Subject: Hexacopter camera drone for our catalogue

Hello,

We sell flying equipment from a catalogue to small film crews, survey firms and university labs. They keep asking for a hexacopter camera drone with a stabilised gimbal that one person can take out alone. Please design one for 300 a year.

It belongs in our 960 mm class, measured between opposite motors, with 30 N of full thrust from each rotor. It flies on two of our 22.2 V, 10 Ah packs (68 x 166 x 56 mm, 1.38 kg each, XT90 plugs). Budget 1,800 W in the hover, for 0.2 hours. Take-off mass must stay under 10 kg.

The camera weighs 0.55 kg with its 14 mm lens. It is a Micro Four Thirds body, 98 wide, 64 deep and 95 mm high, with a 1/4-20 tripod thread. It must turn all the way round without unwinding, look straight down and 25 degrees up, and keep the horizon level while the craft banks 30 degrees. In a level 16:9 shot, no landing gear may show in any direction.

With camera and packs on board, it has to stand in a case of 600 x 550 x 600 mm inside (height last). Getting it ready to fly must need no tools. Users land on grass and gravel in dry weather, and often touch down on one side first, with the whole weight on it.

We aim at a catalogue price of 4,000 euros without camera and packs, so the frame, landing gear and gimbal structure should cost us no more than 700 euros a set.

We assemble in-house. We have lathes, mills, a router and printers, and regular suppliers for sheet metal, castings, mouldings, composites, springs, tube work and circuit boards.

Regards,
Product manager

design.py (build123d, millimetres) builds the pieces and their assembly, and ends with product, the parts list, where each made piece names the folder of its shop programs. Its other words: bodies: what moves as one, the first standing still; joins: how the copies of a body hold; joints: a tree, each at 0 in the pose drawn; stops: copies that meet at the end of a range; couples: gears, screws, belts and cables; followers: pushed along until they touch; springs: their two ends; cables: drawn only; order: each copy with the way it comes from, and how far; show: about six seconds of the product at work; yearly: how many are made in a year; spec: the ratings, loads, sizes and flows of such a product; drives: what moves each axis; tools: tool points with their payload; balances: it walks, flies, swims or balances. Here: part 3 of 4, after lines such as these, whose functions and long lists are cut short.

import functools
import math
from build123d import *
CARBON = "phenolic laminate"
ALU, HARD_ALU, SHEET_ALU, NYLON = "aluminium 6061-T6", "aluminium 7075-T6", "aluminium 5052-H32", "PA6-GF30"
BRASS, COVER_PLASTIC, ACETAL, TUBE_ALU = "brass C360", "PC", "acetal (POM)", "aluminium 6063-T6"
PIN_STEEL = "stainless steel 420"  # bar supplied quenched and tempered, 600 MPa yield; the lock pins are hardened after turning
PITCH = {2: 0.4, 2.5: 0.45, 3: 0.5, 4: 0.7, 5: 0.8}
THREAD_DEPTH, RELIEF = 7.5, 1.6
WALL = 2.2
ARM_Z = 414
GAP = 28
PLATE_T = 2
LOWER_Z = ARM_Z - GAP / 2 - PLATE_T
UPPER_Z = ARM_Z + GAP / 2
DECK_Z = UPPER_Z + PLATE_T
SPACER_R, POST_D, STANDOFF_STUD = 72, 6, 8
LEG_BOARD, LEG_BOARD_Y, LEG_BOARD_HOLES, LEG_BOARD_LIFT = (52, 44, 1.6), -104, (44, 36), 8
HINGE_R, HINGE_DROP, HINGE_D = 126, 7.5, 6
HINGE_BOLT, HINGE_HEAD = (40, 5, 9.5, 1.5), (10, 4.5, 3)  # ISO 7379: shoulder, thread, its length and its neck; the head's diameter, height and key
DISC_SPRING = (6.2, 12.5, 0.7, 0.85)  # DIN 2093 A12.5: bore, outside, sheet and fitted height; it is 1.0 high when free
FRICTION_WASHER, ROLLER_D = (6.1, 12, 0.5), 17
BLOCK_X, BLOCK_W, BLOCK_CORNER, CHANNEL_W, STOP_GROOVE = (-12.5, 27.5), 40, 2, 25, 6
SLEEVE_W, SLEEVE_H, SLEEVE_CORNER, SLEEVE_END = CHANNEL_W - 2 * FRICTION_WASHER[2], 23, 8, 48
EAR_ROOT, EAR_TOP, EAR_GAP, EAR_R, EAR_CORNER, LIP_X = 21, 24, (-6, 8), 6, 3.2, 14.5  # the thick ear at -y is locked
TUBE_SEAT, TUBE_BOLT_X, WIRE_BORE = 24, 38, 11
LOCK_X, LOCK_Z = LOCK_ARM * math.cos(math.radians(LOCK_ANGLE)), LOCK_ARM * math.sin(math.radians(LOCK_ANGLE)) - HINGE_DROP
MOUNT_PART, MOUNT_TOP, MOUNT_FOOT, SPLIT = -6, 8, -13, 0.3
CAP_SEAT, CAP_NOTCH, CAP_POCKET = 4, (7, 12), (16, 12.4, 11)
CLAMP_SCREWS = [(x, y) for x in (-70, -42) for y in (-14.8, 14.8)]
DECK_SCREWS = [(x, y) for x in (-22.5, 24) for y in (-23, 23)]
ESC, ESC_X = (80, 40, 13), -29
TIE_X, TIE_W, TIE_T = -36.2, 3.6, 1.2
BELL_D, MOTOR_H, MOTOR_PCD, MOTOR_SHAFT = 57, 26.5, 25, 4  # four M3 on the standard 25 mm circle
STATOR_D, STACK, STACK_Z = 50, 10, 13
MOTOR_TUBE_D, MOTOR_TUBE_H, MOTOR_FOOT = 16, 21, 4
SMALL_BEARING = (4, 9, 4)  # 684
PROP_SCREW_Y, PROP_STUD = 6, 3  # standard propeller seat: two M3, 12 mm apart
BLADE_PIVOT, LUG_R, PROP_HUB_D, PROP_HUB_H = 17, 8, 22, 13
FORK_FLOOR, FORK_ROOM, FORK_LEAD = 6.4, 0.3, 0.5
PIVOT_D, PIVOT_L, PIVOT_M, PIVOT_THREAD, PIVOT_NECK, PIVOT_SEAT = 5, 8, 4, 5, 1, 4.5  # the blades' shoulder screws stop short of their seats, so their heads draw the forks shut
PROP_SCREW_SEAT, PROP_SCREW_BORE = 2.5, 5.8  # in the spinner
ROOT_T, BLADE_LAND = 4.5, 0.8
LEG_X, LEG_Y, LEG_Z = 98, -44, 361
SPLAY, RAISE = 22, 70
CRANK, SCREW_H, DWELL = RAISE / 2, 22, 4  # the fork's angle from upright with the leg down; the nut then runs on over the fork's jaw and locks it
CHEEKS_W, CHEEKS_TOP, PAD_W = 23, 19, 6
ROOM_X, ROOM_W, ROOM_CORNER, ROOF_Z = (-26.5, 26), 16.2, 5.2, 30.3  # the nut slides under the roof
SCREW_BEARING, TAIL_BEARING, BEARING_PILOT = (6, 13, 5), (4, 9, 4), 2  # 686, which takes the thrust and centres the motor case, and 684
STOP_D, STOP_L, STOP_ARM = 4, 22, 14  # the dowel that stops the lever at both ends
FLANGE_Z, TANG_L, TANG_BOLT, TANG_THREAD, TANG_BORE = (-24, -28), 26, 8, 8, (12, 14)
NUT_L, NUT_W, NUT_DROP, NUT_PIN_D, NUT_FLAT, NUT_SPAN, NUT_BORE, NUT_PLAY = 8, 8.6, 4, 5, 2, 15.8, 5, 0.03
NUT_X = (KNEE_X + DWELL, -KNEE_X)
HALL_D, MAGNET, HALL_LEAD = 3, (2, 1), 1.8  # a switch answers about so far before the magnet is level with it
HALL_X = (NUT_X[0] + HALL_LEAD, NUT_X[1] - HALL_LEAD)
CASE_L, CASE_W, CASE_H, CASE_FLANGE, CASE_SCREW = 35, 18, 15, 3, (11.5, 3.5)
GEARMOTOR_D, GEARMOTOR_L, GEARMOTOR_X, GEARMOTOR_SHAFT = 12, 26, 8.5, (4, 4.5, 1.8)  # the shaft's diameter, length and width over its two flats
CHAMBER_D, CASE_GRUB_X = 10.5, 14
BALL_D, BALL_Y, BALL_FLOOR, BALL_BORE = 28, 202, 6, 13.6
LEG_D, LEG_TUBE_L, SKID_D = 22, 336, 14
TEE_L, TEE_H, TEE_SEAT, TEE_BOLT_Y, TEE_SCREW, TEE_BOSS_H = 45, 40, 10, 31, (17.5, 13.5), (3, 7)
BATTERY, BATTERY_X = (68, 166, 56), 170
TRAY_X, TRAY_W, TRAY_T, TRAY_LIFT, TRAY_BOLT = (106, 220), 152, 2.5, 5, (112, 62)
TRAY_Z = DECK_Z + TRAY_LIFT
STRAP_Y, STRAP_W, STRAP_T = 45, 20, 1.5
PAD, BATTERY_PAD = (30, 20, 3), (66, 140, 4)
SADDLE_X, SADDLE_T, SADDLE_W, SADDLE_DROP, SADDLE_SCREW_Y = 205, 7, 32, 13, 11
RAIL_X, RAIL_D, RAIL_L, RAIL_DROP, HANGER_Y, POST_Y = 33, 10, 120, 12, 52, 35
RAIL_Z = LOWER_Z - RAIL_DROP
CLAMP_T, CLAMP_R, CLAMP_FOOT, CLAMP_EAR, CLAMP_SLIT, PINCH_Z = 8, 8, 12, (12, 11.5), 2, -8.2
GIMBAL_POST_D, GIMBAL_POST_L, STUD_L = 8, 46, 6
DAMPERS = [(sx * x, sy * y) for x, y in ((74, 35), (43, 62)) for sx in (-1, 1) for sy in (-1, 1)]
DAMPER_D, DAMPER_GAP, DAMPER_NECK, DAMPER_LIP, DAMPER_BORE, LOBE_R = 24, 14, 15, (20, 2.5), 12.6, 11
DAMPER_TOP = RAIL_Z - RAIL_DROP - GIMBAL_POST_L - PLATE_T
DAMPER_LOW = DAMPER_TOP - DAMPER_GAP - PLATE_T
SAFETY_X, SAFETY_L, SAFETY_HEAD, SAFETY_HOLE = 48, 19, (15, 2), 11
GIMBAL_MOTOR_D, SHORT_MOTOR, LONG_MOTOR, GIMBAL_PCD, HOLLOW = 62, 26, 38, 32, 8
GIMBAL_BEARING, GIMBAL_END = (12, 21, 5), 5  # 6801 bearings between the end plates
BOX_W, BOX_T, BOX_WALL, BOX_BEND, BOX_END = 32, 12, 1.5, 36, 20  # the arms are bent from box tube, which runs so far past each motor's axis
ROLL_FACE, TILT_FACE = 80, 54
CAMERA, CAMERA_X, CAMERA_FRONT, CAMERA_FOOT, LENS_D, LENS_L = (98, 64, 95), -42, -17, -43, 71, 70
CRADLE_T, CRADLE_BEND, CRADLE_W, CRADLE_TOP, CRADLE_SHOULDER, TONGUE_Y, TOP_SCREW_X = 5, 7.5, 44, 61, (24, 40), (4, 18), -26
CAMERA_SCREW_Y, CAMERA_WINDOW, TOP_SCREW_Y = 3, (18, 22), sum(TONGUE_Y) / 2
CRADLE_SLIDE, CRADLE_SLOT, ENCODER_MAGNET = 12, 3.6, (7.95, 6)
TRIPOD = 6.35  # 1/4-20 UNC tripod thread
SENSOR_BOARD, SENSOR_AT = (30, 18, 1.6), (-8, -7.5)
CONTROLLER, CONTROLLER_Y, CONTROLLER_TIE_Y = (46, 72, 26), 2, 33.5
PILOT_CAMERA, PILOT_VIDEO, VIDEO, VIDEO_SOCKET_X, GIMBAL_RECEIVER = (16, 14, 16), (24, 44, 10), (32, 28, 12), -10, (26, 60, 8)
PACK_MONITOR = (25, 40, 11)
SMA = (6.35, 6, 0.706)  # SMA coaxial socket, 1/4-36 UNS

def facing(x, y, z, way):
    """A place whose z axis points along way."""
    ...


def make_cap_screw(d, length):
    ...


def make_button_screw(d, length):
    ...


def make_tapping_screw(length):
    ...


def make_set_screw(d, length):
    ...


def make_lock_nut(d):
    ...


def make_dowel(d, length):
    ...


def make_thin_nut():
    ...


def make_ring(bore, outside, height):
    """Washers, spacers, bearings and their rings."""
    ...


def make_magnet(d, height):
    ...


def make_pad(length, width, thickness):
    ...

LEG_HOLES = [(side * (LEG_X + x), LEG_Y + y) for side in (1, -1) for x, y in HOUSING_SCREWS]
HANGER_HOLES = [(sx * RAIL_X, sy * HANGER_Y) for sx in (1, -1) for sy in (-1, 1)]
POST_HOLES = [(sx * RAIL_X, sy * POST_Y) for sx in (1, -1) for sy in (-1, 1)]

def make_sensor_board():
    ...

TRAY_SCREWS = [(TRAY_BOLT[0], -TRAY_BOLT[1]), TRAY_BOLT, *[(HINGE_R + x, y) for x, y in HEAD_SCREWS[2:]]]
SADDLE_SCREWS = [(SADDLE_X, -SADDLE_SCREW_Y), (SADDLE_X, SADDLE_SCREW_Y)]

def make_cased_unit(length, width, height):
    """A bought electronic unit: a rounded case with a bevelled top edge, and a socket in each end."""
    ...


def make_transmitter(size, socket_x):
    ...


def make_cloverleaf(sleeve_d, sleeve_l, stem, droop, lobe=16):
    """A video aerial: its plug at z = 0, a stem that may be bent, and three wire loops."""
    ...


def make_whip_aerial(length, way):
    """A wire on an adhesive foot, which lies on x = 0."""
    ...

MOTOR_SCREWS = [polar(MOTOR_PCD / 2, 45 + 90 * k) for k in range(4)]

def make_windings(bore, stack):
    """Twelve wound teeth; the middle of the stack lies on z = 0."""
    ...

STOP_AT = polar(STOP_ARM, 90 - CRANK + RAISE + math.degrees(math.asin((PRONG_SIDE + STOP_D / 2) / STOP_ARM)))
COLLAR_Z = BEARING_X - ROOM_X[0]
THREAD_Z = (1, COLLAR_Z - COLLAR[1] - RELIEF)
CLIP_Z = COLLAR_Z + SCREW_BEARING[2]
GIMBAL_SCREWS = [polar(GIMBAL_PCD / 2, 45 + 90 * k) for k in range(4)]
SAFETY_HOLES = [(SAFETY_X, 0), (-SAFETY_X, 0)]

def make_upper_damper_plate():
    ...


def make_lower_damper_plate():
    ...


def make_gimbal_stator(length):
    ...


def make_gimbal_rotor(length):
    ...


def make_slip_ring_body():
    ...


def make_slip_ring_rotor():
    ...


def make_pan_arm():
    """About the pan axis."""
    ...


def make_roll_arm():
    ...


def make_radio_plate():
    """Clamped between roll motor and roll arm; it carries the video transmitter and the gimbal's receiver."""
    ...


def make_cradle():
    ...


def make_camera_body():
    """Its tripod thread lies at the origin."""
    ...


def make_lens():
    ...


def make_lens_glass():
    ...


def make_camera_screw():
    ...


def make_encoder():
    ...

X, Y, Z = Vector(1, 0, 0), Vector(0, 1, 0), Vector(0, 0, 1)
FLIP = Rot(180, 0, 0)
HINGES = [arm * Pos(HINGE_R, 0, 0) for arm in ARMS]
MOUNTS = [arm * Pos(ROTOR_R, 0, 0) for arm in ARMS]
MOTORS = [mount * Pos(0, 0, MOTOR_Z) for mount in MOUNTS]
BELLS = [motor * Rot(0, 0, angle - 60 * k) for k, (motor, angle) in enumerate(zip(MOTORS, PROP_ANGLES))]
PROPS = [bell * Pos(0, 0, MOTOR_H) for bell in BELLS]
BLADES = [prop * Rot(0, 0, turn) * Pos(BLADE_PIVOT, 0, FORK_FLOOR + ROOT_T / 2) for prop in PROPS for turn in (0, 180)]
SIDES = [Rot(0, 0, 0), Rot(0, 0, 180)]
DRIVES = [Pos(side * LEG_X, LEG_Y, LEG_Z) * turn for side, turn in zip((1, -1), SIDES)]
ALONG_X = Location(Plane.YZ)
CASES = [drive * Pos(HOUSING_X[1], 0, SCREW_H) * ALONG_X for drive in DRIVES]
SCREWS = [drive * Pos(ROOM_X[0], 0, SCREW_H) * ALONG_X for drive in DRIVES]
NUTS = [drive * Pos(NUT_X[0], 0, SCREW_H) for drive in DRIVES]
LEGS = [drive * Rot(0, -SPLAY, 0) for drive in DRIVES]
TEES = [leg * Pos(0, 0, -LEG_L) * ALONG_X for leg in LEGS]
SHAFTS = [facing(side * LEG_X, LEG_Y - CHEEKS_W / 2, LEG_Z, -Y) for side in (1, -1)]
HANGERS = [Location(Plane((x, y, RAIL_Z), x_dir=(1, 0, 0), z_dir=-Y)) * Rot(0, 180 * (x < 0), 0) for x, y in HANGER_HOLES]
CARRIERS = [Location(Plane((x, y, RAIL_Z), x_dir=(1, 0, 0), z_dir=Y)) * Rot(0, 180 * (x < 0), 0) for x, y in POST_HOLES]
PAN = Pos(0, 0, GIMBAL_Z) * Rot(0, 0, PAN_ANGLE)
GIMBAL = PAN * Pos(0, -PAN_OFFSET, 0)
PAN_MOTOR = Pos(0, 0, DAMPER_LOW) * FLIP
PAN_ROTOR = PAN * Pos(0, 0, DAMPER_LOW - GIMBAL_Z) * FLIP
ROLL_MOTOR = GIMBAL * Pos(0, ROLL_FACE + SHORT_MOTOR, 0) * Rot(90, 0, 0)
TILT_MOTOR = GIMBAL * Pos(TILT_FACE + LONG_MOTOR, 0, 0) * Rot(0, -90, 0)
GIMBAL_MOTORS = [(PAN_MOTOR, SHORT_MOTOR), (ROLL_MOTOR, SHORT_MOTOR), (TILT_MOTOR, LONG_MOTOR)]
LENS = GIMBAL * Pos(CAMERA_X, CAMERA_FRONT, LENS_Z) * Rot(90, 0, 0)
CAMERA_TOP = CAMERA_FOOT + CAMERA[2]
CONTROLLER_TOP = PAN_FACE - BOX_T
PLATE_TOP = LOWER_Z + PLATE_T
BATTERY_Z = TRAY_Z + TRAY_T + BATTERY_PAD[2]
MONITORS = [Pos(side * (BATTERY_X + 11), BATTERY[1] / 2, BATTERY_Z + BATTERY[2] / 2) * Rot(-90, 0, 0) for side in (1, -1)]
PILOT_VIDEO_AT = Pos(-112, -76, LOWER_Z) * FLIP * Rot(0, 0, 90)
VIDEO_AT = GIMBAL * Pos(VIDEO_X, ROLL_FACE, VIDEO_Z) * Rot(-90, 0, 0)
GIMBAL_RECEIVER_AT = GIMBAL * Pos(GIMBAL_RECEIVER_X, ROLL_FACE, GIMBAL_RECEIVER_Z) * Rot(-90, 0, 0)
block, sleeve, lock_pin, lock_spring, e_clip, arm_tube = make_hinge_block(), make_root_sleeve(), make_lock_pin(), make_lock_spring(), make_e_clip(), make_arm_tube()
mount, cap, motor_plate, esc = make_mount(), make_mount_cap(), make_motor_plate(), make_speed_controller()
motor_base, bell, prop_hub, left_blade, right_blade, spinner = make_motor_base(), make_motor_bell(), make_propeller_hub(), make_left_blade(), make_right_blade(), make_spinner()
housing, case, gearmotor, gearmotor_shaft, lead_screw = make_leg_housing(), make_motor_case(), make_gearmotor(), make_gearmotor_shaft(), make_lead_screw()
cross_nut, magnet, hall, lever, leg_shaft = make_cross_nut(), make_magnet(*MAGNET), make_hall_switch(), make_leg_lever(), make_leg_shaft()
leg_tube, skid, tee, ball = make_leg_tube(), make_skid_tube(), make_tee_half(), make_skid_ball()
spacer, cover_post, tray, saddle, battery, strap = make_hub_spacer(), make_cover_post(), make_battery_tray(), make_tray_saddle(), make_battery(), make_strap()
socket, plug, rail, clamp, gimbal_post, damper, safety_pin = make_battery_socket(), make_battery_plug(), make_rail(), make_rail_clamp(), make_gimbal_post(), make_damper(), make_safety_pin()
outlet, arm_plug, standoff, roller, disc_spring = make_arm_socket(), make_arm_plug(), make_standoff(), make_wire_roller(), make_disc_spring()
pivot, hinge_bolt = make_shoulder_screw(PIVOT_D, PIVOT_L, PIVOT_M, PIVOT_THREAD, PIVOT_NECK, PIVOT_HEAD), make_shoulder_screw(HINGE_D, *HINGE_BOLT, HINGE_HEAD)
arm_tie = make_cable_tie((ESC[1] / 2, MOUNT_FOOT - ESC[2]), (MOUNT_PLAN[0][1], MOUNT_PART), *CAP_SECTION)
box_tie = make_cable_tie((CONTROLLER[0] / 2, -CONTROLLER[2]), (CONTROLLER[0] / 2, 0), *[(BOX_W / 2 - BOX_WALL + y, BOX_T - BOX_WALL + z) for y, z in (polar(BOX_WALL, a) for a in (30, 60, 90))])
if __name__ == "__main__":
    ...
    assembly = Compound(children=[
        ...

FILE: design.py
        PILOT_VIDEO_AT * Pos(0, PILOT_VIDEO[1] / 2, PILOT_VIDEO[2] / 2) * Rot(-90, 0, 0) * make_cloverleaf(9, 68, 36, 42),  # Pilot video aerial-1
        *[side * Pos(0, 0, TRAY_Z) * tray for side in SIDES],  # Battery tray
        *[side * Pos(x, y, DECK_Z) * make_ring(3.2, 6, TRAY_LIFT) for side in SIDES for x, y in TRAY_SCREWS],  # Tray spacer
        *[side * Pos(x, y, TRAY_Z + TRAY_T) * make_button_screw(3, 16) for side in SIDES for x, y in TRAY_SCREWS],  # Tray screw
        *[side * Pos(x, y, UPPER_Z) * FLIP * make_lock_nut(3) for side in SIDES for x, y in TRAY_SCREWS[:2]],  # Tray nut
        *[side * Pos(SADDLE_X, 0, ARM_Z) * ALONG_X * saddle for side in SIDES],  # Tray saddle
        *[side * Pos(x, y, TRAY_Z + TRAY_T) * make_button_screw(3, 8) for side in SIDES for x, y in SADDLE_SCREWS],  # Saddle screw
        *[side * Pos(BATTERY_X, 0, TRAY_Z + TRAY_T) * make_pad(*BATTERY_PAD) for side in SIDES],  # Battery pad
        *[Pos(side * BATTERY_X, 0, BATTERY_Z) * battery for side in (1, -1)],  # Battery
        *[at * make_cased_unit(*PACK_MONITOR) for at in MONITORS],  # Pack monitor
        *[side * Pos(BATTERY_X, y, TRAY_Z) * strap for side in SIDES for y in (-STRAP_Y, STRAP_Y)],  # Battery strap
        *[at * block for at in HINGES],  # Hinge block
        *[at * sleeve for at in HINGES],  # Root sleeve
        *[at * facing(0, side * SLEEVE_W / 2, -HINGE_DROP, side * Y) * make_ring(*FRICTION_WASHER) for at in HINGES for side in (1, -1)],  # Friction washer
        *[at * facing(0, EAR_GAP[0], -HINGE_DROP, Y) * roller for at in HINGES],  # Wire roller
        *[at * facing(0, -BLOCK_W / 2 - DISC_SPRING[3], -HINGE_DROP, side * Y) * disc_spring for at in HINGES for side in (1, -1)],  # Disc spring
        *[at * facing(0, -BLOCK_W / 2 - 2 * DISC_SPRING[3], -HINGE_DROP, -Y) * hinge_bolt for at in HINGES],  # Hinge bolt
        *[at * facing(0, BLOCK_W / 2, -HINGE_DROP, Y) * make_lock_nut(HINGE_BOLT[1]) for at in HINGES],  # Hinge nut
        *[at * facing(LOCK_X, 0, LOCK_Z, Y) * lock_pin for at in HINGES],  # Lock pin
        *[at * facing(LOCK_X, BLOCK_W / 2, LOCK_Z, Y) * lock_spring for at in HINGES],  # Lock spring
        *[at * Location(Plane((LOCK_X, -BLOCK_W / 2, LOCK_Z), x_dir=-Z, z_dir=-Y)) * e_clip for at in HINGES],  # Lock clip
        *[at * Pos(TUBE_SEAT, 0, 0) * arm_tube for at in HINGES],  # Arm tube
        *[at * facing(TUBE_BOLT_X, SLEEVE_W / 2, 0, Y) * make_button_screw(3, 30) for at in HINGES],  # Tube bolt
        *[at * facing(TUBE_BOLT_X, -SLEEVE_W / 2, 0, -Y) * make_lock_nut(3) for at in HINGES],  # Tube nut
        *[at * mount for at in MOUNTS[:4]],  # Mount
        *[at * mount for at in MOUNTS[4:]],  # Front mount
        *[at * cap for at in MOUNTS[:4]],  # Mount cap
        *[at * cap for at in MOUNTS[4:]],  # Front mount cap
        *[at * Pos(x, y, CAP_SEAT) * make_tapping_screw(13) for at in MOUNTS for x, y in CLAMP_SCREWS],  # Cap screw
        *[at * Pos(0, 0, MOUNT_TOP) * motor_plate for at in MOUNTS],  # Motor plate
        *[at * Pos(x, y, 0) * make_tapping_screw(13) for at in MOTORS for x, y in DECK_SCREWS],  # Plate screw
        *[at * Pos(x, y, MOUNT_TOP) * FLIP * make_button_screw(3, 6) for at in MOUNTS for x, y in MOTOR_SCREWS],  # Motor screw
        *[at * Pos(ESC_X, 0, MOUNT_FOOT) * esc for at in MOUNTS],  # Speed controller
        *[at * Pos(TIE_X, 0, 0) * arm_tie for at in MOUNTS],  # Arm tie
        *[at * motor_base for at in MOTORS],  # Motor base
        *[at * Pos(0, 0, STACK_Z) * make_windings(MOTOR_TUBE_D, STACK) for at in MOTORS],  # Motor windings
        *[at * Pos(0, 0, z) * make_ring(SMALL_BEARING[0] + 0.04, *SMALL_BEARING[1:]) for at in MOTORS for z in (0, MOTOR_TUBE_H - SMALL_BEARING[2])],  # Motor bearing
        *[at * bell for at in BELLS],  # Motor bell
        *[at * prop_hub for at in PROPS],  # Propeller hub
        *[at * Pos(0, y, PROP_HUB_H + PROP_SCREW_SEAT) * make_cap_screw(3, 20) for at in PROPS for y in (-PROP_SCREW_Y, PROP_SCREW_Y)],  # Hub screw
        *[at * Pos(0, 0, PROP_HUB_H) * spinner for at in PROPS],  # Spinner
        *[at * left_blade for k, at in enumerate(BLADES) if k // 2 % 2 == 0],  # Left blade
        *[at * right_blade for k, at in enumerate(BLADES) if k // 2 % 2 == 1],  # Right blade
        *[at * Pos(0, 0, PROP_HUB_H - FORK_FLOOR - ROOT_T / 2) * pivot for at in BLADES],  # Blade screw
        *[at * housing for at in DRIVES],  # Leg housing
        *[Pos(x, y, PLATE_TOP) * standoff for x, y in LEG_HOLES],  # Leg standoff
        *[Pos(x, y, DECK_Z) * make_button_screw(3, 8) for x, y in LEG_HOLES],  # Leg screw
        *[at * facing(STOP_AT[0], -STOP_L / 2, STOP_AT[1], Y) * make_dowel(STOP_D, STOP_L) for at in DRIVES],  # Stop pin
        *[at * Pos(0, 0, -TAIL_BEARING[2]) * make_ring(6, *TAIL_BEARING[1:]) for at in SCREWS],  # Tail bearing outer ring
        *[at * Pos(0, 0, -TAIL_BEARING[2]) * make_ring(TAIL_BEARING[0], 5.6, TAIL_BEARING[2]) for at in SCREWS],  # Tail bearing inner ring
        *[at * Pos(0, 0, COLLAR_Z) * make_ring(8.7, *SCREW_BEARING[1:]) for at in SCREWS],  # Screw bearing outer ring
        *[at * Pos(0, 0, COLLAR_Z) * make_ring(SCREW_BEARING[0], 8.2, SCREW_BEARING[2]) for at in SCREWS],  # Screw bearing inner ring
        *[at * Pos(0, 0, CLIP_Z + 0.1) * Rot(0, 0, 90) * e_clip for at in SCREWS],  # Screw clip
        *[at * lead_screw for at in SCREWS],  # Lead screw
        *[at * cross_nut for at in NUTS],  # Cross nut
        *[at * facing(0, NUT_SPAN / 2 - MAGNET[1], 0, Y) * magnet for at in NUTS],  # Nut magnet
        *[at * facing(x, ROOM_W / 2, SCREW_H, Y) * hall for at in DRIVES for x in HALL_X],  # End switch
        *[at * case for at in CASES],  # Motor case
        *[at * Pos(side * CASE_SCREW[0], CASE_SCREW[1], CASE_FLANGE) * make_cap_screw(2.5, 8) for at in CASES for side in (-1, 1)],  # Case screw
        *[at * Pos(0, 0, GEARMOTOR_X) * gearmotor for at in CASES],  # Gearmotor
        *[at * Pos(0, 0, GEARMOTOR_X) * gearmotor_shaft for at in CASES],  # Gearmotor shaft
        *[at * facing(GEARMOTOR_D / 2 - 0.02 + 4, 0, CASE_GRUB_X, X) * make_set_screw(3, 4) for at in CASES],  # Case set screw
        *[at * lever for at in LEGS],  # Leg lever
        *[at * leg_shaft for at in SHAFTS],  # Leg shaft
        *[Location(Plane((side * LEG_X, LEG_Y + CHEEKS_W / 2 + 0.1, LEG_Z), x_dir=Z, z_dir=Y)) * e_clip for side in (1, -1)],  # Shaft clip
        *[at * Pos(0, 0, FLANGE_Z[1]) * Rot(0, 90, 0) * leg_tube for at in LEGS],  # Leg tube
        *[at * facing(way * LEG_D / 2, 0, FLANGE_Z[1] - TANG_BOLT, way * X) * make_button_screw(3, 8) for at in LEGS for way in (1, -1)],  # Tang screw
        *[at * Rot(0, turn, 0) * tee for at in TEES for turn in (0, 180)],  # Tee half
        *[at * skid for at in TEES],  # Skid tube
        *[at * Pos(0, TEE_BOLT_Y, LEG_D / 2 + WALL + 0.3) * make_cap_screw(3, 35) for at in TEES],  # Tee bolt
        *[at * Rot(0, turn, 0) * Pos(*TEE_SCREW, TEE_BOSS_H[0]) * make_tapping_screw(9.5) for at in TEES for turn in (0, 180)],  # Tee screw
        *[at * Pos(0, TEE_BOLT_Y, -LEG_D / 2 - WALL - 0.3) * FLIP * make_lock_nut(3) for at in TEES],  # Tee nut
        *[at * facing(end * BALL_Y, 0, 0, end * X) * ball for at in TEES for end in (-1, 1)],  # Skid ball
        *[Pos(side * RAIL_X, 0, RAIL_Z) * Rot(0, 0, 90) * rail for side in (1, -1)],  # Rail
        *[at * clamp for at in HANGERS + CARRIERS],  # Rail clamp
        *[at * facing(CLAMP_EAR[0] / 2, PINCH_Z, 0, X) * make_cap_screw(2.5, 12) for at in HANGERS + CARRIERS],  # Pinch screw
        *[Pos(x, y, LOWER_Z + PLATE_T) * make_button_screw(4, 8) for x, y in HANGER_HOLES],  # Hanger screw
        *[Pos(x, y, RAIL_Z - RAIL_DROP) * FLIP * gimbal_post for x, y in POST_HOLES],  # Gimbal post
        *[Pos(x, y, DAMPER_TOP) * FLIP * make_button_screw(4, 8) for x, y in POST_HOLES],  # Post screw
        Pos(0, 0, DAMPER_TOP) * make_upper_damper_plate(),  # Upper damper plate-1
        Pos(0, 0, DAMPER_LOW) * make_lower_damper_plate(),  # Lower damper plate-1
        *[Pos(x, y, DAMPER_TOP - DAMPER_GAP / 2) * damper for x, y in DAMPERS],  # Damper
        *[Pos(x, y, DAMPER_TOP - SAFETY_L) * safety_pin for x, y in SAFETY_HOLES],  # Safety pin
        *[Pos(x, y, DAMPER_TOP + PLATE_T) * make_button_screw(3, 8) for x, y in SAFETY_HOLES],  # Safety screw
        *[at * make_gimbal_stator(SHORT_MOTOR) for at in (PAN_MOTOR, ROLL_MOTOR)],  # Gimbal stator
        *[at * Pos(0, 0, SHORT_MOTOR / 2) * make_windings(26, SHORT_MOTOR - 16) for at in (PAN_MOTOR, ROLL_MOTOR)],  # Gimbal windings
        *[at * Pos(0, 0, z) * make_ring(GIMBAL_BEARING[0] + 0.04, *GIMBAL_BEARING[1:]) for at, length in GIMBAL_MOTORS[:2] for z in (1, length - GIMBAL_END - 5.5)],  # Gimbal bearing
        *[at * make_gimbal_rotor(SHORT_MOTOR) for at in (PAN_ROTOR, ROLL_MOTOR)],  # Gimbal rotor
        TILT_MOTOR * make_gimbal_stator(LONG_MOTOR),  # Tilt stator-1
        TILT_MOTOR * Pos(0, 0, LONG_MOTOR / 2) * make_windings(26, LONG_MOTOR - 16),  # Tilt windings-1
        *[TILT_MOTOR * Pos(0, 0, z) * make_ring(GIMBAL_BEARING[0] + 0.04, *GIMBAL_BEARING[1:]) for z in (1, LONG_MOTOR - GIMBAL_END - 5.5)],  # Tilt bearing
        TILT_MOTOR * make_gimbal_rotor(LONG_MOTOR),  # Tilt rotor-1
        TILT_MOTOR * Pos(0, 0, -BOX_T) * FLIP * make_encoder(),  # Tilt encoder-1

        TILT_MOTOR * Pos(0, 0, -ENCODER_MAGNET[1] / 2) * make_magnet(*ENCODER_MAGNET),  # Encoder magnet-1
        *[PAN_MOTOR * Pos(x, y, -PLATE_T) * FLIP * make_button_screw(3, 6) for x, y in GIMBAL_SCREWS],  # Pan motor screw
        *[at * Pos(x, y, -BOX_WALL) * FLIP * make_button_screw(3, 6) for at in (ROLL_MOTOR, TILT_MOTOR) for x, y in GIMBAL_SCREWS],  # Stator screw
        *[PAN_ROTOR * Pos(x, y, SHORT_MOTOR + BOX_WALL) * make_button_screw(3, 6) for x, y in GIMBAL_SCREWS],  # Rotor screw
        *[ROLL_MOTOR * Pos(x, y, SHORT_MOTOR + PLATE_T + BOX_WALL) * make_button_screw(3, 8) for x, y in GIMBAL_SCREWS],  # Roll arm screw
        *[TILT_MOTOR * Pos(x, y, LONG_MOTOR + CRADLE_T) * make_button_screw(3, 10) for x, y in GIMBAL_SCREWS],  # Cradle screw
        Pos(0, 0, DAMPER_LOW + PLATE_T) * make_slip_ring_body(),  # Slip ring body-1
        Pos(0, 0, DAMPER_LOW + PLATE_T) * make_slip_ring_rotor(),  # Slip ring rotor-1
        PAN * make_pan_arm(),  # Pan arm-1
        PAN * Pos(0, CONTROLLER_Y, CONTROLLER_TOP - CONTROLLER[2]) * make_cased_unit(*CONTROLLER),  # Gimbal controller-1
        PAN * Pos(0, CONTROLLER_TIE_Y, CONTROLLER_TOP) * Rot(0, 0, 90) * box_tie,  # Controller tie-1
        GIMBAL * make_roll_arm(),  # Roll arm-1
        GIMBAL * Pos(0, ROLL_FACE, 0) * Rot(90, 0, 0) * make_radio_plate(),  # Radio plate-1
        VIDEO_AT * make_transmitter(VIDEO, VIDEO_SOCKET_X),  # Video transmitter-1
        VIDEO_AT * Pos(VIDEO_SOCKET_X, VIDEO[1] / 2, VIDEO[2] / 2) * Rot(-90, 0, 0) * make_cloverleaf(18, 21, 18, 0),  # Video aerial-1
        GIMBAL_RECEIVER_AT * make_cased_unit(*GIMBAL_RECEIVER),  # Gimbal receiver-1
        GIMBAL * make_cradle(),  # Cradle-1
        GIMBAL * Pos(CAMERA_X, CAMERA_SCREW_Y, CAMERA_FOOT) * make_camera_body(),  # Camera body-1
        GIMBAL * Pos(CAMERA_X - CAMERA[0] / 2, 22, CAMERA_FOOT + 70) * make_whip_aerial(115, (-4, 0, -3)),  # Whip aerial-1
        LENS * make_lens(),  # Lens-1
        LENS * Pos(0, 0, LENS_L - 6) * make_lens_glass(),  # Lens glass-1
        GIMBAL * Pos(CAMERA_X, CAMERA_SCREW_Y, CAMERA_FOOT - CRADLE_T) * FLIP * make_camera_screw(),  # Camera screw-1
        GIMBAL * Pos(TOP_SCREW_X, TOP_SCREW_Y, CAMERA_TOP + 25) * make_set_screw(4, 25),  # Top screw-1
        GIMBAL * Pos(TOP_SCREW_X, TOP_SCREW_Y, CRADLE_TOP + CRADLE_T / 2) * make_thin_nut(),  # Top nut-1
        GIMBAL * Pos(*SENSOR_AT, CAMERA_TOP) * make_pad(SENSOR_BOARD[0] - 2, SENSOR_BOARD[1] - 2, PAD[2]),  # Sensor pad-1
        GIMBAL * Pos(*SENSOR_AT, CAMERA_TOP + PAD[2]) * make_sensor_board(),  # Sensor board-1
    ])

# ---------------------------------------------------------------- product

def point(frame, x=0, y=0, z=0):
    return [round(v, 3) for v in (frame * Pos(x, y, z)).position]


def heading(frame, x, y, z):
    return [round(v, 5) for v in ((frame * Pos(x, y, z)).position - frame.position).normalized()]


def of(k, **counts):
    """The copies that belong to limb k, where each limb has so many of each piece."""
    return [f"{name.replace('_', ' ')}-{k * n + i + 1}" for name, n in counts.items() for i in range(n)]


def one(name, k):
    return f"{name}-{k + 1}"


def put(copies, way=None, travel=30, frame=Location()):
    step = {"put": [copies] if isinstance(copies, str) else copies}
    return step | ({"from": heading(frame, *way), "travel": travel} if way else {})


def cable(d, colour, *legs):
    """Each leg: a body, a frame, and the (place, direction) pairs of the cable in that frame."""
    return {"d": d, "finish": SLEEVES[colour], "through": [[body, point(frame, *at), heading(frame, *way)] for body, frame, *spots in legs for at, way in spots]}


def thread(male, d, start, end, pitch=None):
    return {"male": male, "d": d, "pitch": pitch or PITCH[d], "from": list(start), "to": list(end)}


def made(folder, material, finish, **more):
    return {"folder": folder, "material": material, "finish": finish, **more}


def bought(name, material, finish, grams, **more):
    return {"bought": name, "material": material, "finish": finish, "grams": grams, **more}


def fastener(name):
    return {"bought": name, "finish": "blackened steel"}


ARM_NAMES = ("right", "right rear", "left rear", "left", "left front", "right front")
LEG_NAMES = ("right", "left")
MOUNT_COPIES = [(one("Mount", k), one("Mount cap", k)) for k in range(4)] + [(one("Front mount", k), one("Front mount cap", k)) for k in range(2)]
BLADE_COPIES = [one("Right blade" if k % 2 else "Left blade", k // 2 * 2 + i) for k in range(6) for i in range(2)]
BLADE_NAMES = [f"{name} blade {i}" for name in ARM_NAMES for i in (1, 2)]
WORLD = Location()
WEAVE, BLACK, RED, ANODISED, BRIGHT = "#333236 plastic", "#1c1b1d plastic", "#e2371f plastic", "#232226 anodised", "aluminium"
CLEAR_ANODISED = "#d4d6d8 anodised"
SLEEVES = {"red": "#d8321e plastic", "black": "black rubber", "white": "white plastic"}
ROTOR_MOTOR = "brushless outrunner motor 5010, 340 KV, 25.2 V 30 A, 0.47 N m lasting"
SHORT_NAME = "brushless gimbal motor 5010, hollow shaft, with a built-in off-axis magnetic encoder, 12 V 1.2 A, 0.3 N m"
LONG_NAME = "brushless gimbal motor 5022, hollow shaft, 12 V 1.5 A, 0.5 N m"
GEARMOTOR_NAME = "planetary gear motor 12 mm, 24 V 0.15 A, 500 rpm, 0.02 N m"
CAMERA_NAME = "box camera, Micro Four Thirds, with its own battery and a 14 mm lens"
PLUG_NAME, OUTLET_NAME = "XT90PW board connector with its XT90-S anti-spark plug, 90 A", "XT60 connector, 30 A lasting, 60 A peak"
SLIP_RING_NAME = "capsule slip ring 12.4 mm, 12 ways, 2 A"
PLUG_THREAD = [thread(False, SMA[0], (0, 0, 0), (0, 0, SMA[1]), SMA[2])]


def socket_thread(size, x):
    return [thread(True, SMA[0], (x, size[1] / 2, size[2] / 2), (x, size[1] / 2 + SMA[1], size[2] / 2), SMA[2])]


def gimbal_threads(start, end):
    return [thread(False, 3, (x, y, start), (x, y, end)) for x, y in GIMBAL_SCREWS]


pieces = {
    "Power plate": made("power_plate", "FR4", BLACK),
    "Top plate": made("top_plate", "FR4", BLACK),
    "Hub spacer": made("hub_spacer", ALU, ANODISED),
    "Leg board": made("leg_board", "FR4", BLACK),
    "Cover post": made("cover_post", ALU, ANODISED, threads=[thread(True, 3, (0, 0, -RELIEF), (0, 0, -STUD_L))]),
    "Cover": made("cover", COVER_PLASTIC, BLACK),
    "Mast foot": made("mast_foot", ALU, ANODISED),
    "Mast": made("mast", CARBON, WEAVE),
    "Pilot bracket": made("pilot_bracket", SHEET_ALU, ANODISED),
    "Battery tray": made("battery_tray", CARBON, WEAVE),
    "Tray saddle": made("tray_saddle", ALU, BRIGHT),
    "Hinge block": made("hinge_block", HARD_ALU, CLEAR_ANODISED),
    "Root sleeve": made("root_sleeve", HARD_ALU, ANODISED),
    "Wire roller": made("wire_roller", ACETAL, BLACK),
    "Lock pin": made("lock_pin", PIN_STEEL, "stainless steel"),
    "Lock spring": made("lock_spring", "stainless steel 304", "stainless steel"),
    "Arm tube": made("arm_tube", ALU, ANODISED),
    "Mount": made("mount", NYLON, BLACK),
    "Front mount": made("mount", NYLON, RED),
    "Mount cap": made("mount_cap", NYLON, BLACK),
    "Front mount cap": made("mount_cap", NYLON, RED),
    "Motor plate": made("motor_plate", CARBON, WEAVE),
    "Propeller hub": made("propeller_hub", HARD_ALU, ANODISED),
    "Spinner": made("spinner", ALU, ANODISED),
    "Left blade": made("left_blade", NYLON, "#4a484b plastic"),
    "Right blade": made("right_blade", NYLON, "#4a484b plastic"),
    "Leg housing": made("leg_housing", ALU, ANODISED),
    "Motor case": made("motor_case", ALU, ANODISED),
    "Lead screw": made("lead_screw", PIN_STEEL, "stainless steel", threads=[thread(True, NUT_BORE, (0, 0, THREAD_Z[0]), (0, 0, THREAD_Z[1]))]),
    "Cross nut": made("cross_nut", BRASS, "brass", threads=[thread(False, NUT_BORE, (-NUT_L / 2, 0, 0), (NUT_L / 2, 0, 0))]),
    "Leg lever": made("leg_lever", HARD_ALU, CLEAR_ANODISED),
    "Leg shaft": made("leg_shaft", PIN_STEEL, "stainless steel"),
    "Leg tube": made("leg_tube", CARBON, WEAVE),
    "Skid tube": made("skid_tube", ALU, ANODISED),
    "Tee half": made("tee_half", NYLON, BLACK),
    "Skid ball": made("skid_ball", "rubber EPDM", "black rubber"),
    "Rail": made("rail", CARBON, WEAVE),
    "Rail clamp": made("rail_clamp", ALU, ANODISED),
    "Gimbal post": made("gimbal_post", ALU, ANODISED, threads=[thread(True, 4, (0, 0, -RELIEF), (0, 0, -STUD_L))]),
    "Upper damper plate": made("upper_damper_plate", CARBON, WEAVE),
    "Lower damper plate": made("lower_damper_plate", CARBON, WEAVE),
    "Damper": made("damper", "silicone", "black rubber"),
    "Safety pin": made("safety_pin", ALU, ANODISED),
    "Pan arm": made("pan_arm", TUBE_ALU, ANODISED),
    "Roll arm": made("roll_arm", TUBE_ALU, ANODISED),
    "Radio plate": made("radio_plate", CARBON, WEAVE),
    "Cradle": made("cradle", SHEET_ALU, ANODISED),
    "Sensor board": made("sensor_board", "FR4", "#e6c890 plastic"),

    "Battery": bought("lithium polymer battery 6S, 22.2 V 10 Ah 15C, with balance lead", "lithium polymer", "#a9bccd plastic", 1377),
    "Pack monitor": bought("battery protection monitor for six cells, with thermistor and alarm buzzer", "ABS", BLACK, 9),
    "Battery strap": bought("hook and loop strap 20 x 330", "fabric", "black fabric", 5, flexible=True),
    "Battery pad": bought("self-adhesive non-slip foam pad 66 x 140 x 4", "foam", "black foam", 4),
    "Battery socket": bought(PLUG_NAME, "PA6 and brass", "#e8d05a plastic", 7),
    "Battery plug": bought(PLUG_NAME, "PA6 and brass", "#e8d05a plastic", 8),
    "Arm socket": bought(OUTLET_NAME, "PA6 and brass", "#e8d05a plastic", 3.3),
    "Arm plug": bought(OUTLET_NAME, "PA6 and brass", "#e8d05a plastic", 3.4),
    "Pin cover": bought("self-adhesive closed-cell foam pad 60 x 22 x 3", "foam", "black foam", 0.7),
    "Foam pad": bought("double-sided foam tape 30 x 20 x 3", "foam", "black foam", 0.5),
    "Sensor pad": bought("double-sided foam tape 28 x 16 x 3", "foam", "#e6c890 foam", 0.4),
    "Flight controller": bought("flight controller with gyroscopes, accelerometers and barometer, 5 V 2.5 W", "ABS", BLACK, 40),
    "Satellite antenna": bought("satellite receiver with compass, 5 V 0.4 W", "ABS", BLACK, 26),
    "Receiver": bought("radio control receiver 2.4 GHz, 12 channels, 5 V 0.5 W", "ABS", "#dfe8bf plastic", 18),
    "Status lamp": bought("status lamp and buzzer module, 5 V 0.3 W", "PC", "#e4ecc8 plastic", 4),
    "Regulator": bought("step-down regulator, 26 V to 12 V 6 A, with fuse", "aluminium", BRIGHT, 45),
    "Telemetry radio": bought("telemetry radio 868 MHz, 5 V 0.5 W", "ABS", BLACK, 12),
    "Telemetry aerial": bought("quarter-wave whip aerial 868 MHz, 82 long, self-adhesive", "steel", "#e6c8a0 plastic", 2),
    "Pilot video transmitter": bought("video transmitter 5.8 GHz, 12 V 2 W, 24 x 44", "aluminium", BRIGHT, 16, threads=socket_thread(PILOT_VIDEO, 0)),
    "Pilot camera": bought("video camera 16 x 16, 12 V 0.8 W", "ABS", BLACK, 6),
    "Whip aerial": bought("whip aerial 2.4 GHz, 115 long, self-adhesive", "steel", "steel", 2),
    "Pilot video aerial": bought("cloverleaf aerial 5.8 GHz, SMA, 100 long", "copper", "#d9c7ae plastic", 9, threads=PLUG_THREAD),
    "Video transmitter": bought("video transmitter 5.8 GHz, 12 V 2 W, 32 x 28", "aluminium", ANODISED, 18, threads=socket_thread(VIDEO, VIDEO_SOCKET_X)),
    "Video aerial": bought("cloverleaf aerial 5.8 GHz, SMA, 46 long", "copper", "#2a2426 plastic", 7, threads=PLUG_THREAD),
    "Gimbal receiver": bought("radio control receiver 2.4 GHz, 7 channels, 5 V 0.3 W", "ABS", "white plastic", 12),
    "Gimbal controller": bought("three-axis brushless gimbal controller, 12 V, 1.5 A an axis, with 5 V output", "ABS", "#3c74c4 plastic", 55),
    "Controller tie": bought("cable tie 3.6 x 200, nylon, 180 N", "pa66", BLACK, 1, flexible=True),
    "Arm tie": bought("cable tie 3.6 x 200, nylon, 180 N", "pa66", BLACK, 1, flexible=True),
    "Speed controller": bought("brushless speed controller 6S, 40 A, with a current limit, set to 30 A", "aluminium and FR4", "#3a393c plastic", 42),
    "Motor base": bought(ROTOR_MOTOR, "aluminium 7075", ANODISED, 22, threads=[thread(False, 3, (x, y, 0), (x, y, MOTOR_FOOT)) for x, y in MOTOR_SCREWS]),
    "Motor windings": bought(ROTOR_MOTOR, "copper on silicon steel", "copper", 105),
    "Motor bearing": bought(ROTOR_MOTOR, "steel", "steel", 1),
    "Motor bell": bought(ROTOR_MOTOR, "aluminium and steel", ANODISED, 65, threads=[thread(False, 3, (0, y, MOTOR_H), (0, y, MOTOR_H - 5)) for y in (-PROP_SCREW_Y, PROP_SCREW_Y)]),
    "Gearmotor": bought(GEARMOTOR_NAME, "steel", "zinc steel", 13),
    "Gearmotor shaft": bought(GEARMOTOR_NAME, "steel", "steel", 0.6),
    "End switch": bought("Hall switch, 3 mm barrel, 5 V, open collector", "stainless steel", "stainless steel", 0.3),
    "Gimbal stator": bought(SHORT_NAME, "aluminium", ANODISED, 35, threads=gimbal_threads(0, GIMBAL_END)),
    "Gimbal windings": bought(SHORT_NAME, "copper on silicon steel", "copper", 75),
    "Gimbal bearing": bought(SHORT_NAME, "steel", "steel", 6),
    "Gimbal rotor": bought(SHORT_NAME, "aluminium and steel", ANODISED, 63, threads=gimbal_threads(SHORT_MOTOR, SHORT_MOTOR - GIMBAL_END)),
    "Tilt stator": bought(LONG_NAME, "aluminium", ANODISED, 40, threads=gimbal_threads(0, GIMBAL_END)),
    "Tilt windings": bought(LONG_NAME, "copper on silicon steel", "copper", 110),
    "Tilt bearing": bought(LONG_NAME, "steel", "steel", 6),
    "Tilt rotor": bought(LONG_NAME, "aluminium and steel", ANODISED, 83, threads=gimbal_threads(LONG_MOTOR, LONG_MOTOR - GIMBAL_END)),
    "Tilt encoder": bought("on-axis magnetic encoder, 14 bit, 5 V, self-adhesive", "ABS", BLACK, 4),
    "Encoder magnet": bought("neodymium magnet 8 x 6, magnetised across its diameter", "neodymium", "steel", 2.2),
    "Slip ring body": bought(SLIP_RING_NAME, "ABS", BLACK, 5),
    "Slip ring rotor": bought(SLIP_RING_NAME, "ABS and brass", BLACK, 3),
    "Camera body": bought(CAMERA_NAME, "magnesium", "#2a292c paint", 420, threads=[thread(False, TRIPOD, (0, 0, 0), (0, 0, 7), 1.27)]),
    "Lens": bought(CAMERA_NAME, "PC", BLACK, 105),
    "Lens glass": bought(CAMERA_NAME, "glass", "#0c0b10 plastic", 25),
    "Camera screw": bought("camera screw 1/4-20 x 10 with hand wheel 38", "PA6 and steel", BLACK, 14, threads=[thread(True, TRIPOD, (0, 0, 0), (0, 0, -CRADLE_T - 5), 1.27)]),
    "Tray spacer": bought("aluminium round spacer M3 x 5, plain, outside 6", "aluminium", BRIGHT, 0.28),
    "Leg standoff": bought("aluminium hexagon standoff M3 x 28, male and female, 5.5 across", "aluminium", BRIGHT, 2,
                           threads=[thread(True, 3, (0, 0, 0), (0, 0, -STANDOFF_STUD)), thread(False, 3, (0, 0, GAP), (0, 0, GAP - STANDOFF_STUD))]),
    "Board spacer": bought("aluminium round spacer M3 x 8, threaded, outside 6", "aluminium", BRIGHT, 0.48, threads=[thread(False, 3, (0, 0, 0), (0, 0, LEG_BOARD_LIFT))]),
    "Grommet": bought("rubber grommet for a 12 mm hole, 12 x 8, 2 mm panel", "rubber", "black rubber", 0.95, flexible=True),
    "Middle grommet": bought("rubber grommet for a 25 mm hole, 25 x 19, 2 mm panel", "rubber", "black rubber", 2.99, flexible=True),
    **{f"{name} bearing {ring} ring": {"bought": f"BEARING {size}"} for name, size in (("Screw", 686), ("Tail", 684)) for ring in ("outer", "inner")},
    "Stop pin": {"bought": "ISO2338 4x22"},
    "Foot dowel": {"bought": "ISO2338 2x6"},
    "Nut magnet": {"bought": "MAGNET 2x1"},
    "Blade screw": bought("shoulder screw 5 x 8, M4 x 5, 12.9", "alloy steel 12.9", "blackened steel", 3.4, threads=[thread(True, PIVOT_M, (0, 0, -PIVOT_L - PIVOT_NECK), (0, 0, -PIVOT_L - PIVOT_THREAD))]),
    "Hinge bolt": bought("shoulder screw ISO 7379 6 x 40, M5, 12.9", "alloy steel 12.9", "blackened steel", 12.5,
                         threads=[thread(True, HINGE_BOLT[1], (0, 0, -HINGE_BOLT[0] - HINGE_BOLT[3]), (0, 0, -HINGE_BOLT[0] - HINGE_BOLT[2]))]),
    "Disc spring": bought("disc spring DIN 2093 A12.5, 12.5 x 6.2 x 0.7, 460 N as fitted", "spring steel", "blackened steel", 0.5, flexible=True),
    "Friction washer": bought("nylon washer 12 x 6.1 x 0.5, self-adhesive", "PA6", "white plastic", 0.05),
    **{name: {"bought": "DIN6799 4"} for name in ("Lock clip", "Shaft clip", "Screw clip")},
    **{name: {"bought": "ISO10511 M3"} for name in ("Tray nut", "Tube nut", "Tee nut")},
    "Hinge nut": {"bought": "ISO7040 M5"},
    "Top nut": fastener("ISO4035 M4"),
    **{name: fastener("ISO7380 M3x6") for name in ("Cover screw", "Motor screw", "Pan motor screw", "Board foot screw", "Stator screw", "Rotor screw")},
    **{name: fastener("ISO7380 M3x8") for name in ("Lower screw", "Upper screw", "Saddle screw", "Safety screw", "Roll arm screw", "Tang screw", "Mast screw", "Leg screw")},
    "Cradle screw": fastener("ISO7380 M3x10"),
    "Tube bolt": fastener("ISO7380 M3x30"),
    **{name: fastener("ISO7380 M4x8") for name in ("Hanger screw", "Post screw")},
    **{name: fastener("TAPPING 2.9x13") for name in ("Cap screw", "Plate screw")},
    "Tee screw": fastener("TAPPING 2.9x9.5"),
    "Pinch screw": fastener("ISO4762 M2.5x12"),
    "Board screw": fastener("ISO7380 M3x5"),
    "Tray screw": fastener("ISO7380 M3x16"),
    "Hub screw": fastener("ISO4762 M3x20"),
    "Case screw": fastener("ISO4762 M2.5x8"),
    "Tee bolt": fastener("ISO4762 M3x35"),
    **{name: fastener("ISO4026 M3x4") for name in ("Case set screw", "Mast set screw")},
    "Top screw": fastener("ISO4026 M4x25"),
}

bodies = {"hub": []}
joints, stops, springs, followers, couples, drives, cables = [], [], [], [], [], [], []
# Every screw in a metal thread without a lock nut goes in with medium thread locker.
joins = [
    *[[socket, "Power plate-1", "solder"] for socket in of(0, Battery_socket=2, Arm_socket=6)], ["Foot dowel-1", "Mast foot-1", "press"],
    *[[grommet, "Power plate-1", "snap"] for grommet in of(0, Grommet=2, Middle_grommet=1)],
    *[[one("Damper", k), plate, "snap"] for k in range(8) for plate in ("Upper damper plate-1", "Lower damper plate-1")],
    *[[one("Rail clamp", k), one("Rail", k % 4 // 2), "clamp"] for k in range(8)],
    ["Controller tie-1", "Gimbal controller-1", "tie"], ["Controller tie-1", "Pan arm-1", "tie"],
    *[[one("Battery strap", k), one(name, k // 2), "tie"] for k in range(4) for name in ("Battery", "Battery tray")],  # closed by hook and loop
    ["Satellite antenna-1", "Mast-1", "glue"], ["Lens glass-1", "Lens-1", "glue"], ["Encoder magnet-1", "Tilt rotor-1", "glue"],
    ["Slip ring body-1", "Lower damper plate-1", "glue"], ["Slip ring rotor-1", "Gimbal rotor-1", "glue"],
]
TAPED = [
    *[(one("Foam pad", k), other) for k, pair in enumerate([("Top plate-1", "Flight controller-1")] * 2 + [("Top plate-1", "Receiver-1"), ("Leg housing-1", "Telemetry radio-1")]) for other in pair],
    ("Status lamp-1", "Top plate-1"), ("Regulator-1", "Power plate-1"), ("Pin cover-1", "Power plate-1"), ("Pilot video transmitter-1", "Power plate-1"), ("Telemetry aerial-1", "Motor case-1"),
    ("Pilot bracket-1", "Regulator-1"), ("Pilot camera-1", "Pilot bracket-1"), *[(one("Friction washer", k), one("Root sleeve", k // 2)) for k in range(12)],
    ("Gimbal controller-1", "Pan arm-1"), ("Video transmitter-1", "Radio plate-1"), ("Gimbal receiver-1", "Radio plate-1"), ("Tilt encoder-1", "Roll arm-1"),
    ("Whip aerial-1", "Camera body-1"), ("Sensor pad-1", "Camera body-1"), ("Sensor board-1", "Sensor pad-1"),
    *[(one(name, k), one(base, k)) for name, base in (("Battery pad", "Battery tray"), ("Pack monitor", "Battery")) for k in range(2)],
    *[(one("Speed controller", k), mount) for k, (mount, _) in enumerate(MOUNT_COPIES)],
]
joins += [[*pair, "glue"] for pair in TAPED]  # double-sided tape, which peels off for service
order = [
    put("Power plate-1"), put(of(0, Battery_socket=2, Arm_socket=6), (0, 0, 1)), put("Pin cover-1", (0, 0, -1), 10),
    put(of(0, Hub_spacer=6), (0, 0, 1)), put(of(4, Lower_screw=6), (0, 0, -1)),
    put(of(0, Grommet=2, Middle_grommet=1), (0, 0, 1), 10), put("Regulator-1", (0, 0, -1)),
    {"group": "leg controller", "steps": [put("Leg board-1"), put(of(0, Board_spacer=4), (0, 0, -1), 10), put(of(0, Board_screw=4), (0, 0, 1), 10)]},
    put("@leg controller", (0, -1, 0), 70), put(of(0, Board_foot_screw=4), (0, 0, -1), 10),
]

# The gimbal, built from its dampers down to the camera and clamped to the rails
bodies["pan"] = ["Gimbal rotor-1", "Slip ring rotor-1", "Pan arm-1", *of(0, Rotor_screw=4, Stator_screw=4), "Gimbal stator-2", "Gimbal windings-2", *of(1, Gimbal_bearing=2), "Gimbal controller-1", "Controller tie-1"]
bodies["roll"] = ["Gimbal rotor-2", "Roll arm-1", "Radio plate-1", *of(1, Stator_screw=4), *of(0, Roll_arm_screw=4, Tilt_stator=1, Tilt_windings=1, Tilt_bearing=2, Tilt_encoder=1, Video_transmitter=1, Video_aerial=1, Gimbal_receiver=1)]
bodies["tilt"] = of(0, Cradle_screw=4, Tilt_rotor=1, Cradle=1, Camera_body=1, Lens=1, Lens_glass=1, Camera_screw=1, Top_screw=1, Top_nut=1, Encoder_magnet=1, Whip_aerial=1, Sensor_pad=1, Sensor_board=1)
joints += [
    {"name": "pan", "type": "hinge", "on": "hub", "moves": "pan", "at": point(PAN_MOTOR), "axis": [0, 0, 1]},
    {"name": "roll", "type": "hinge", "on": "pan", "moves": "roll", "at": point(GIMBAL, y=ROLL_FACE), "axis": heading(GIMBAL, 0, 1, 0), "range": [-35, 35]},
    {"name": "tilt", "type": "hinge", "on": "roll", "moves": "tilt", "at": point(GIMBAL, x=TILT_FACE), "axis": heading(GIMBAL, -1, 0, 0), "range": [-90, 30]},
]
drives += [
    {"joint": "pan", "by": ["Gimbal windings-1", "Gimbal rotor-1"], "rated": 0.3, "peak": 0.37, "speed": 270, "brake": False},
    {"joint": "roll", "by": ["Gimbal windings-2", "Gimbal rotor-2"], "rated": 0.3, "peak": 0.37, "speed": 180, "brake": False},
    {"joint": "tilt", "by": ["Tilt windings-1", "Tilt rotor-1"], "rated": 0.3, "peak": 0.5, "speed": 180, "brake": False},
]
GIMBAL_STEPS = [
    put("Lower damper plate-1"), put(of(0, Gimbal_stator=1, Gimbal_windings=1, Gimbal_bearing=2, Gimbal_rotor=1), (0, 0, -1)), put(of(0, Pan_motor_screw=4), (0, 0, 1)),
    put(of(0, Slip_ring_body=1, Slip_ring_rotor=1), (0, 0, 1)), put("Pan arm-1", (0, 0, -1)), put(of(0, Rotor_screw=4), (0, 0, -1), 20),
    put(of(1, Gimbal_stator=1, Gimbal_windings=1, Gimbal_bearing=2, Gimbal_rotor=1), (0, -1, 0), 30, GIMBAL), put(of(0, Stator_screw=4), (0, 1, 0), 20, GIMBAL),
    put("Radio plate-1", (0, -1, 0), 30, GIMBAL), put("Roll arm-1", (0, -1, 0), 30, GIMBAL), put(of(0, Roll_arm_screw=4), (0, -1, 0), 20, GIMBAL),
    put(of(0, Tilt_stator=1, Tilt_windings=1, Tilt_bearing=2, Tilt_rotor=1), (-1, 0, 0), 30, GIMBAL), put(of(1, Stator_screw=4), (1, 0, 0), 20, GIMBAL),
    put("Encoder magnet-1", (1, 0, 0), 20, GIMBAL), put("Tilt encoder-1", (1, 0, 0), 15, GIMBAL),
    put("Cradle-1", (0, -1, 0), 70, GIMBAL), put(of(0, Cradle_screw=4), (-1, 0, 0), 14, GIMBAL),
    put(of(0, Camera_body=1, Lens=1, Lens_glass=1), (0, -1, 0), 90, GIMBAL), put("Camera screw-1", (0, 0, -1), 15), put("Top screw-1", (0, 0, 1), 15), put("Top nut-1", (0, 0, 1), 15),
    put("Sensor pad-1", (0, -1, 0), 30, GIMBAL), put("Sensor board-1", (0, -1, 0), 30, GIMBAL),
    put("Video transmitter-1", (0, 1, 0), 15, GIMBAL), put("Video aerial-1", (0, 0, -1), 10), put("Whip aerial-1", (-1, 0, 0), 10, GIMBAL), put("Gimbal receiver-1", (0, 1, 0), 30, GIMBAL),
    put("Gimbal controller-1", (0, -1, 0), 80, GIMBAL), {"put": ["Controller tie-1"], "in_place": "tied"},
]
order += [
    put(of(0, Rail_clamp=4), (0, 0, -1)), put(of(0, Hanger_screw=4), (0, 0, 1)),
    {"group": "damper mount", "steps": [
        put(of(0, Gimbal_post=4)), put(of(1, Rail_clamp=4), (0, 0, 1)), put("Upper damper plate-1", (0, 0, -1)), put(of(0, Post_screw=4), (0, 0, -1), 12)]},
    put("@damper mount", (0, 0, -1), 40), put(of(0, Rail=2), (0, 1, 0), RAIL_L),
    put([one("Pinch screw", k) for k in (0, 1, 4, 5)], (1, 0, 0), 15), put([one("Pinch screw", k) for k in (2, 3, 6, 7)], (-1, 0, 0), 15),
]
LAST_STEPS = [
    {"group": "gimbal", "steps": GIMBAL_STEPS}, put(of(0, Damper=8), (0, 0, -1)), put("@gimbal", (0, 0, -1), 40),
    put(of(0, Safety_pin=2), (0, 0, -1), 22), put(of(0, Safety_screw=2), (0, 0, 1), 12),
]

# The legs, each hung from both centre plates by four standoffs
NUT_TRAVEL = NUT_X[0] - NUT_X[1]
for k, name in enumerate(LEG_NAMES):
    drive, case, leg, tee = DRIVES[k], CASES[k], LEGS[k], TEES[k]
    housing, lever, nut, screw, stop = (one(piece, k) for piece in ("Leg housing", "Leg lever", "Cross nut", "Lead screw", "Stop pin"))
    outer, inner = of(k, Tail_bearing_outer_ring=1, Screw_bearing_outer_ring=1), of(k, Tail_bearing_inner_ring=1, Screw_bearing_inner_ring=1)
    halves, balls = of(k, Tee_half=2), of(k, Skid_ball=2)
    bodies[f"{name} leg"] = of(k, Leg_lever=1, Leg_tube=1, Tang_screw=2, Tee_half=2, Skid_tube=1, Tee_bolt=1, Tee_screw=2, Tee_nut=1, Skid_ball=2)
    bodies[f"{name} nut"] = of(k, Cross_nut=1, Nut_magnet=1)
    bodies[f"{name} lead screw"] = [*inner, *of(k, Lead_screw=1, Screw_clip=1, Gearmotor_shaft=1)]
    joints += [
        {"name": f"{name} leg", "type": "hinge", "on": "hub", "moves": f"{name} leg", "at": point(drive), "axis": heading(drive, 0, -1, 0), "range": [0, RAISE], "lifted": True},
        {"name": f"{name} nut", "type": "slide", "on": "hub", "moves": f"{name} nut", "at": point(NUTS[k]), "axis": heading(drive, -1, 0, 0), "range": [0, NUT_TRAVEL], "lifted": True},
        {"name": f"{name} lead screw", "type": "hinge", "on": "hub", "moves": f"{name} lead screw", "at": point(SCREWS[k]), "axis": heading(drive, 1, 0, 0)},
    ]
    stops += [{"joint": f"{name} leg", "at": end, "between": [lever, stop]} for end in (0, RAISE)]
    followers.append({"joint": f"{name} leg", "between": [lever, nut], "pushed": True})
    couples.append({"follows": f"{name} lead screw", "drive": f"{name} nut", "ratio": 360 / PITCH[NUT_BORE], "between": [screw, nut]})
    drives.append({"joint": f"{name} nut", "by": of(k, Gearmotor=1, Gearmotor_shaft=1), "rated": 38, "peak": 76, "speed": 6.7, "brake": False})  # 0.02 N m through the greased M5 screw; the peak is at the board's limit of 0.3 A
    joins += [
        *[[ring, housing, "press"] for ring in outer], [stop, housing, "press"],  # light N7 seats; a shoulder and the motor case hold the larger ring endwise
        *[[ring, screw, "press"] for ring in inner],  # k5 journals, drawn at their nominal size
        *[[switch, housing, "glue"] for switch in of(k, End_switch=2)], [one("Nut magnet", k), nut, "glue"], [one("Leg tube", k), lever, "glue"],
        *[[half, one(tube, k), "clamp"] for half in halves for tube in ("Leg tube", "Skid tube")], *[[ball, one("Skid tube", k), "press"] for ball in balls],
    ]
    order += [
        {"group": f"{name} nut", "steps": [put(nut), put(one("Nut magnet", k), (0, 1, 0), 5, drive)]},
        {"group": f"{name} leg", "steps": [
            put(housing), put(stop, (0, 1, 0), 25, drive), put(f"@{name} nut", (0, 0, -1), 42), put(screw, (1, 0, 0), 65, drive),
            put([outer[1], inner[1]], (1, 0, 0), 15, drive), put(one("Screw clip", k), (0, 0, -1), 12), put([outer[0], inner[0]], (-1, 0, 0), 10, drive),
            put(lever, (0, 0, -1), 42), put(one("Leg shaft", k), (0, -1, 0), 30), put(one("Shaft clip", k), (0, 0, -1), 12),
            put(one("Motor case", k), (1, 0, 0), 15, drive), put(of(k, Case_screw=2), (1, 0, 0), 12, drive),
            put(of(k, Gearmotor=1, Gearmotor_shaft=1), (1, 0, 0), 35, drive), put(one("Case set screw", k), (1, 0, 0), 6, case), put(of(k, End_switch=2), (0, 1, 0), 10, drive),
            put(one("Leg tube", k), (0, 0, -1), 30, leg), put(one("Tang screw", 2 * k), (1, 0, 0), 10, leg), put(one("Tang screw", 2 * k + 1), (-1, 0, 0), 10, leg),
            put(halves[0], (0, 0, 1), 20, tee), put(one("Skid tube", k), (0, 0, -1), 20, tee), put(halves[1], (0, 0, -1), 20, tee),
            put([one("Tee bolt", k), one("Tee screw", 2 * k)], (0, 0, 1), 38, tee), put([one("Tee nut", k), one("Tee screw", 2 * k + 1)], (0, 0, -1), 12, tee),
            put(balls[0], (-1, 0, 0), 25, tee), put(balls[1], (1, 0, 0), 25, tee)]},
        {"put": [f"@{name} leg"], "path": [[0, 0, -8], [80 * (-1) ** k, 0, 0]]}, put(of(k, Leg_standoff=4), (0, 0, 1), 12),
    ]
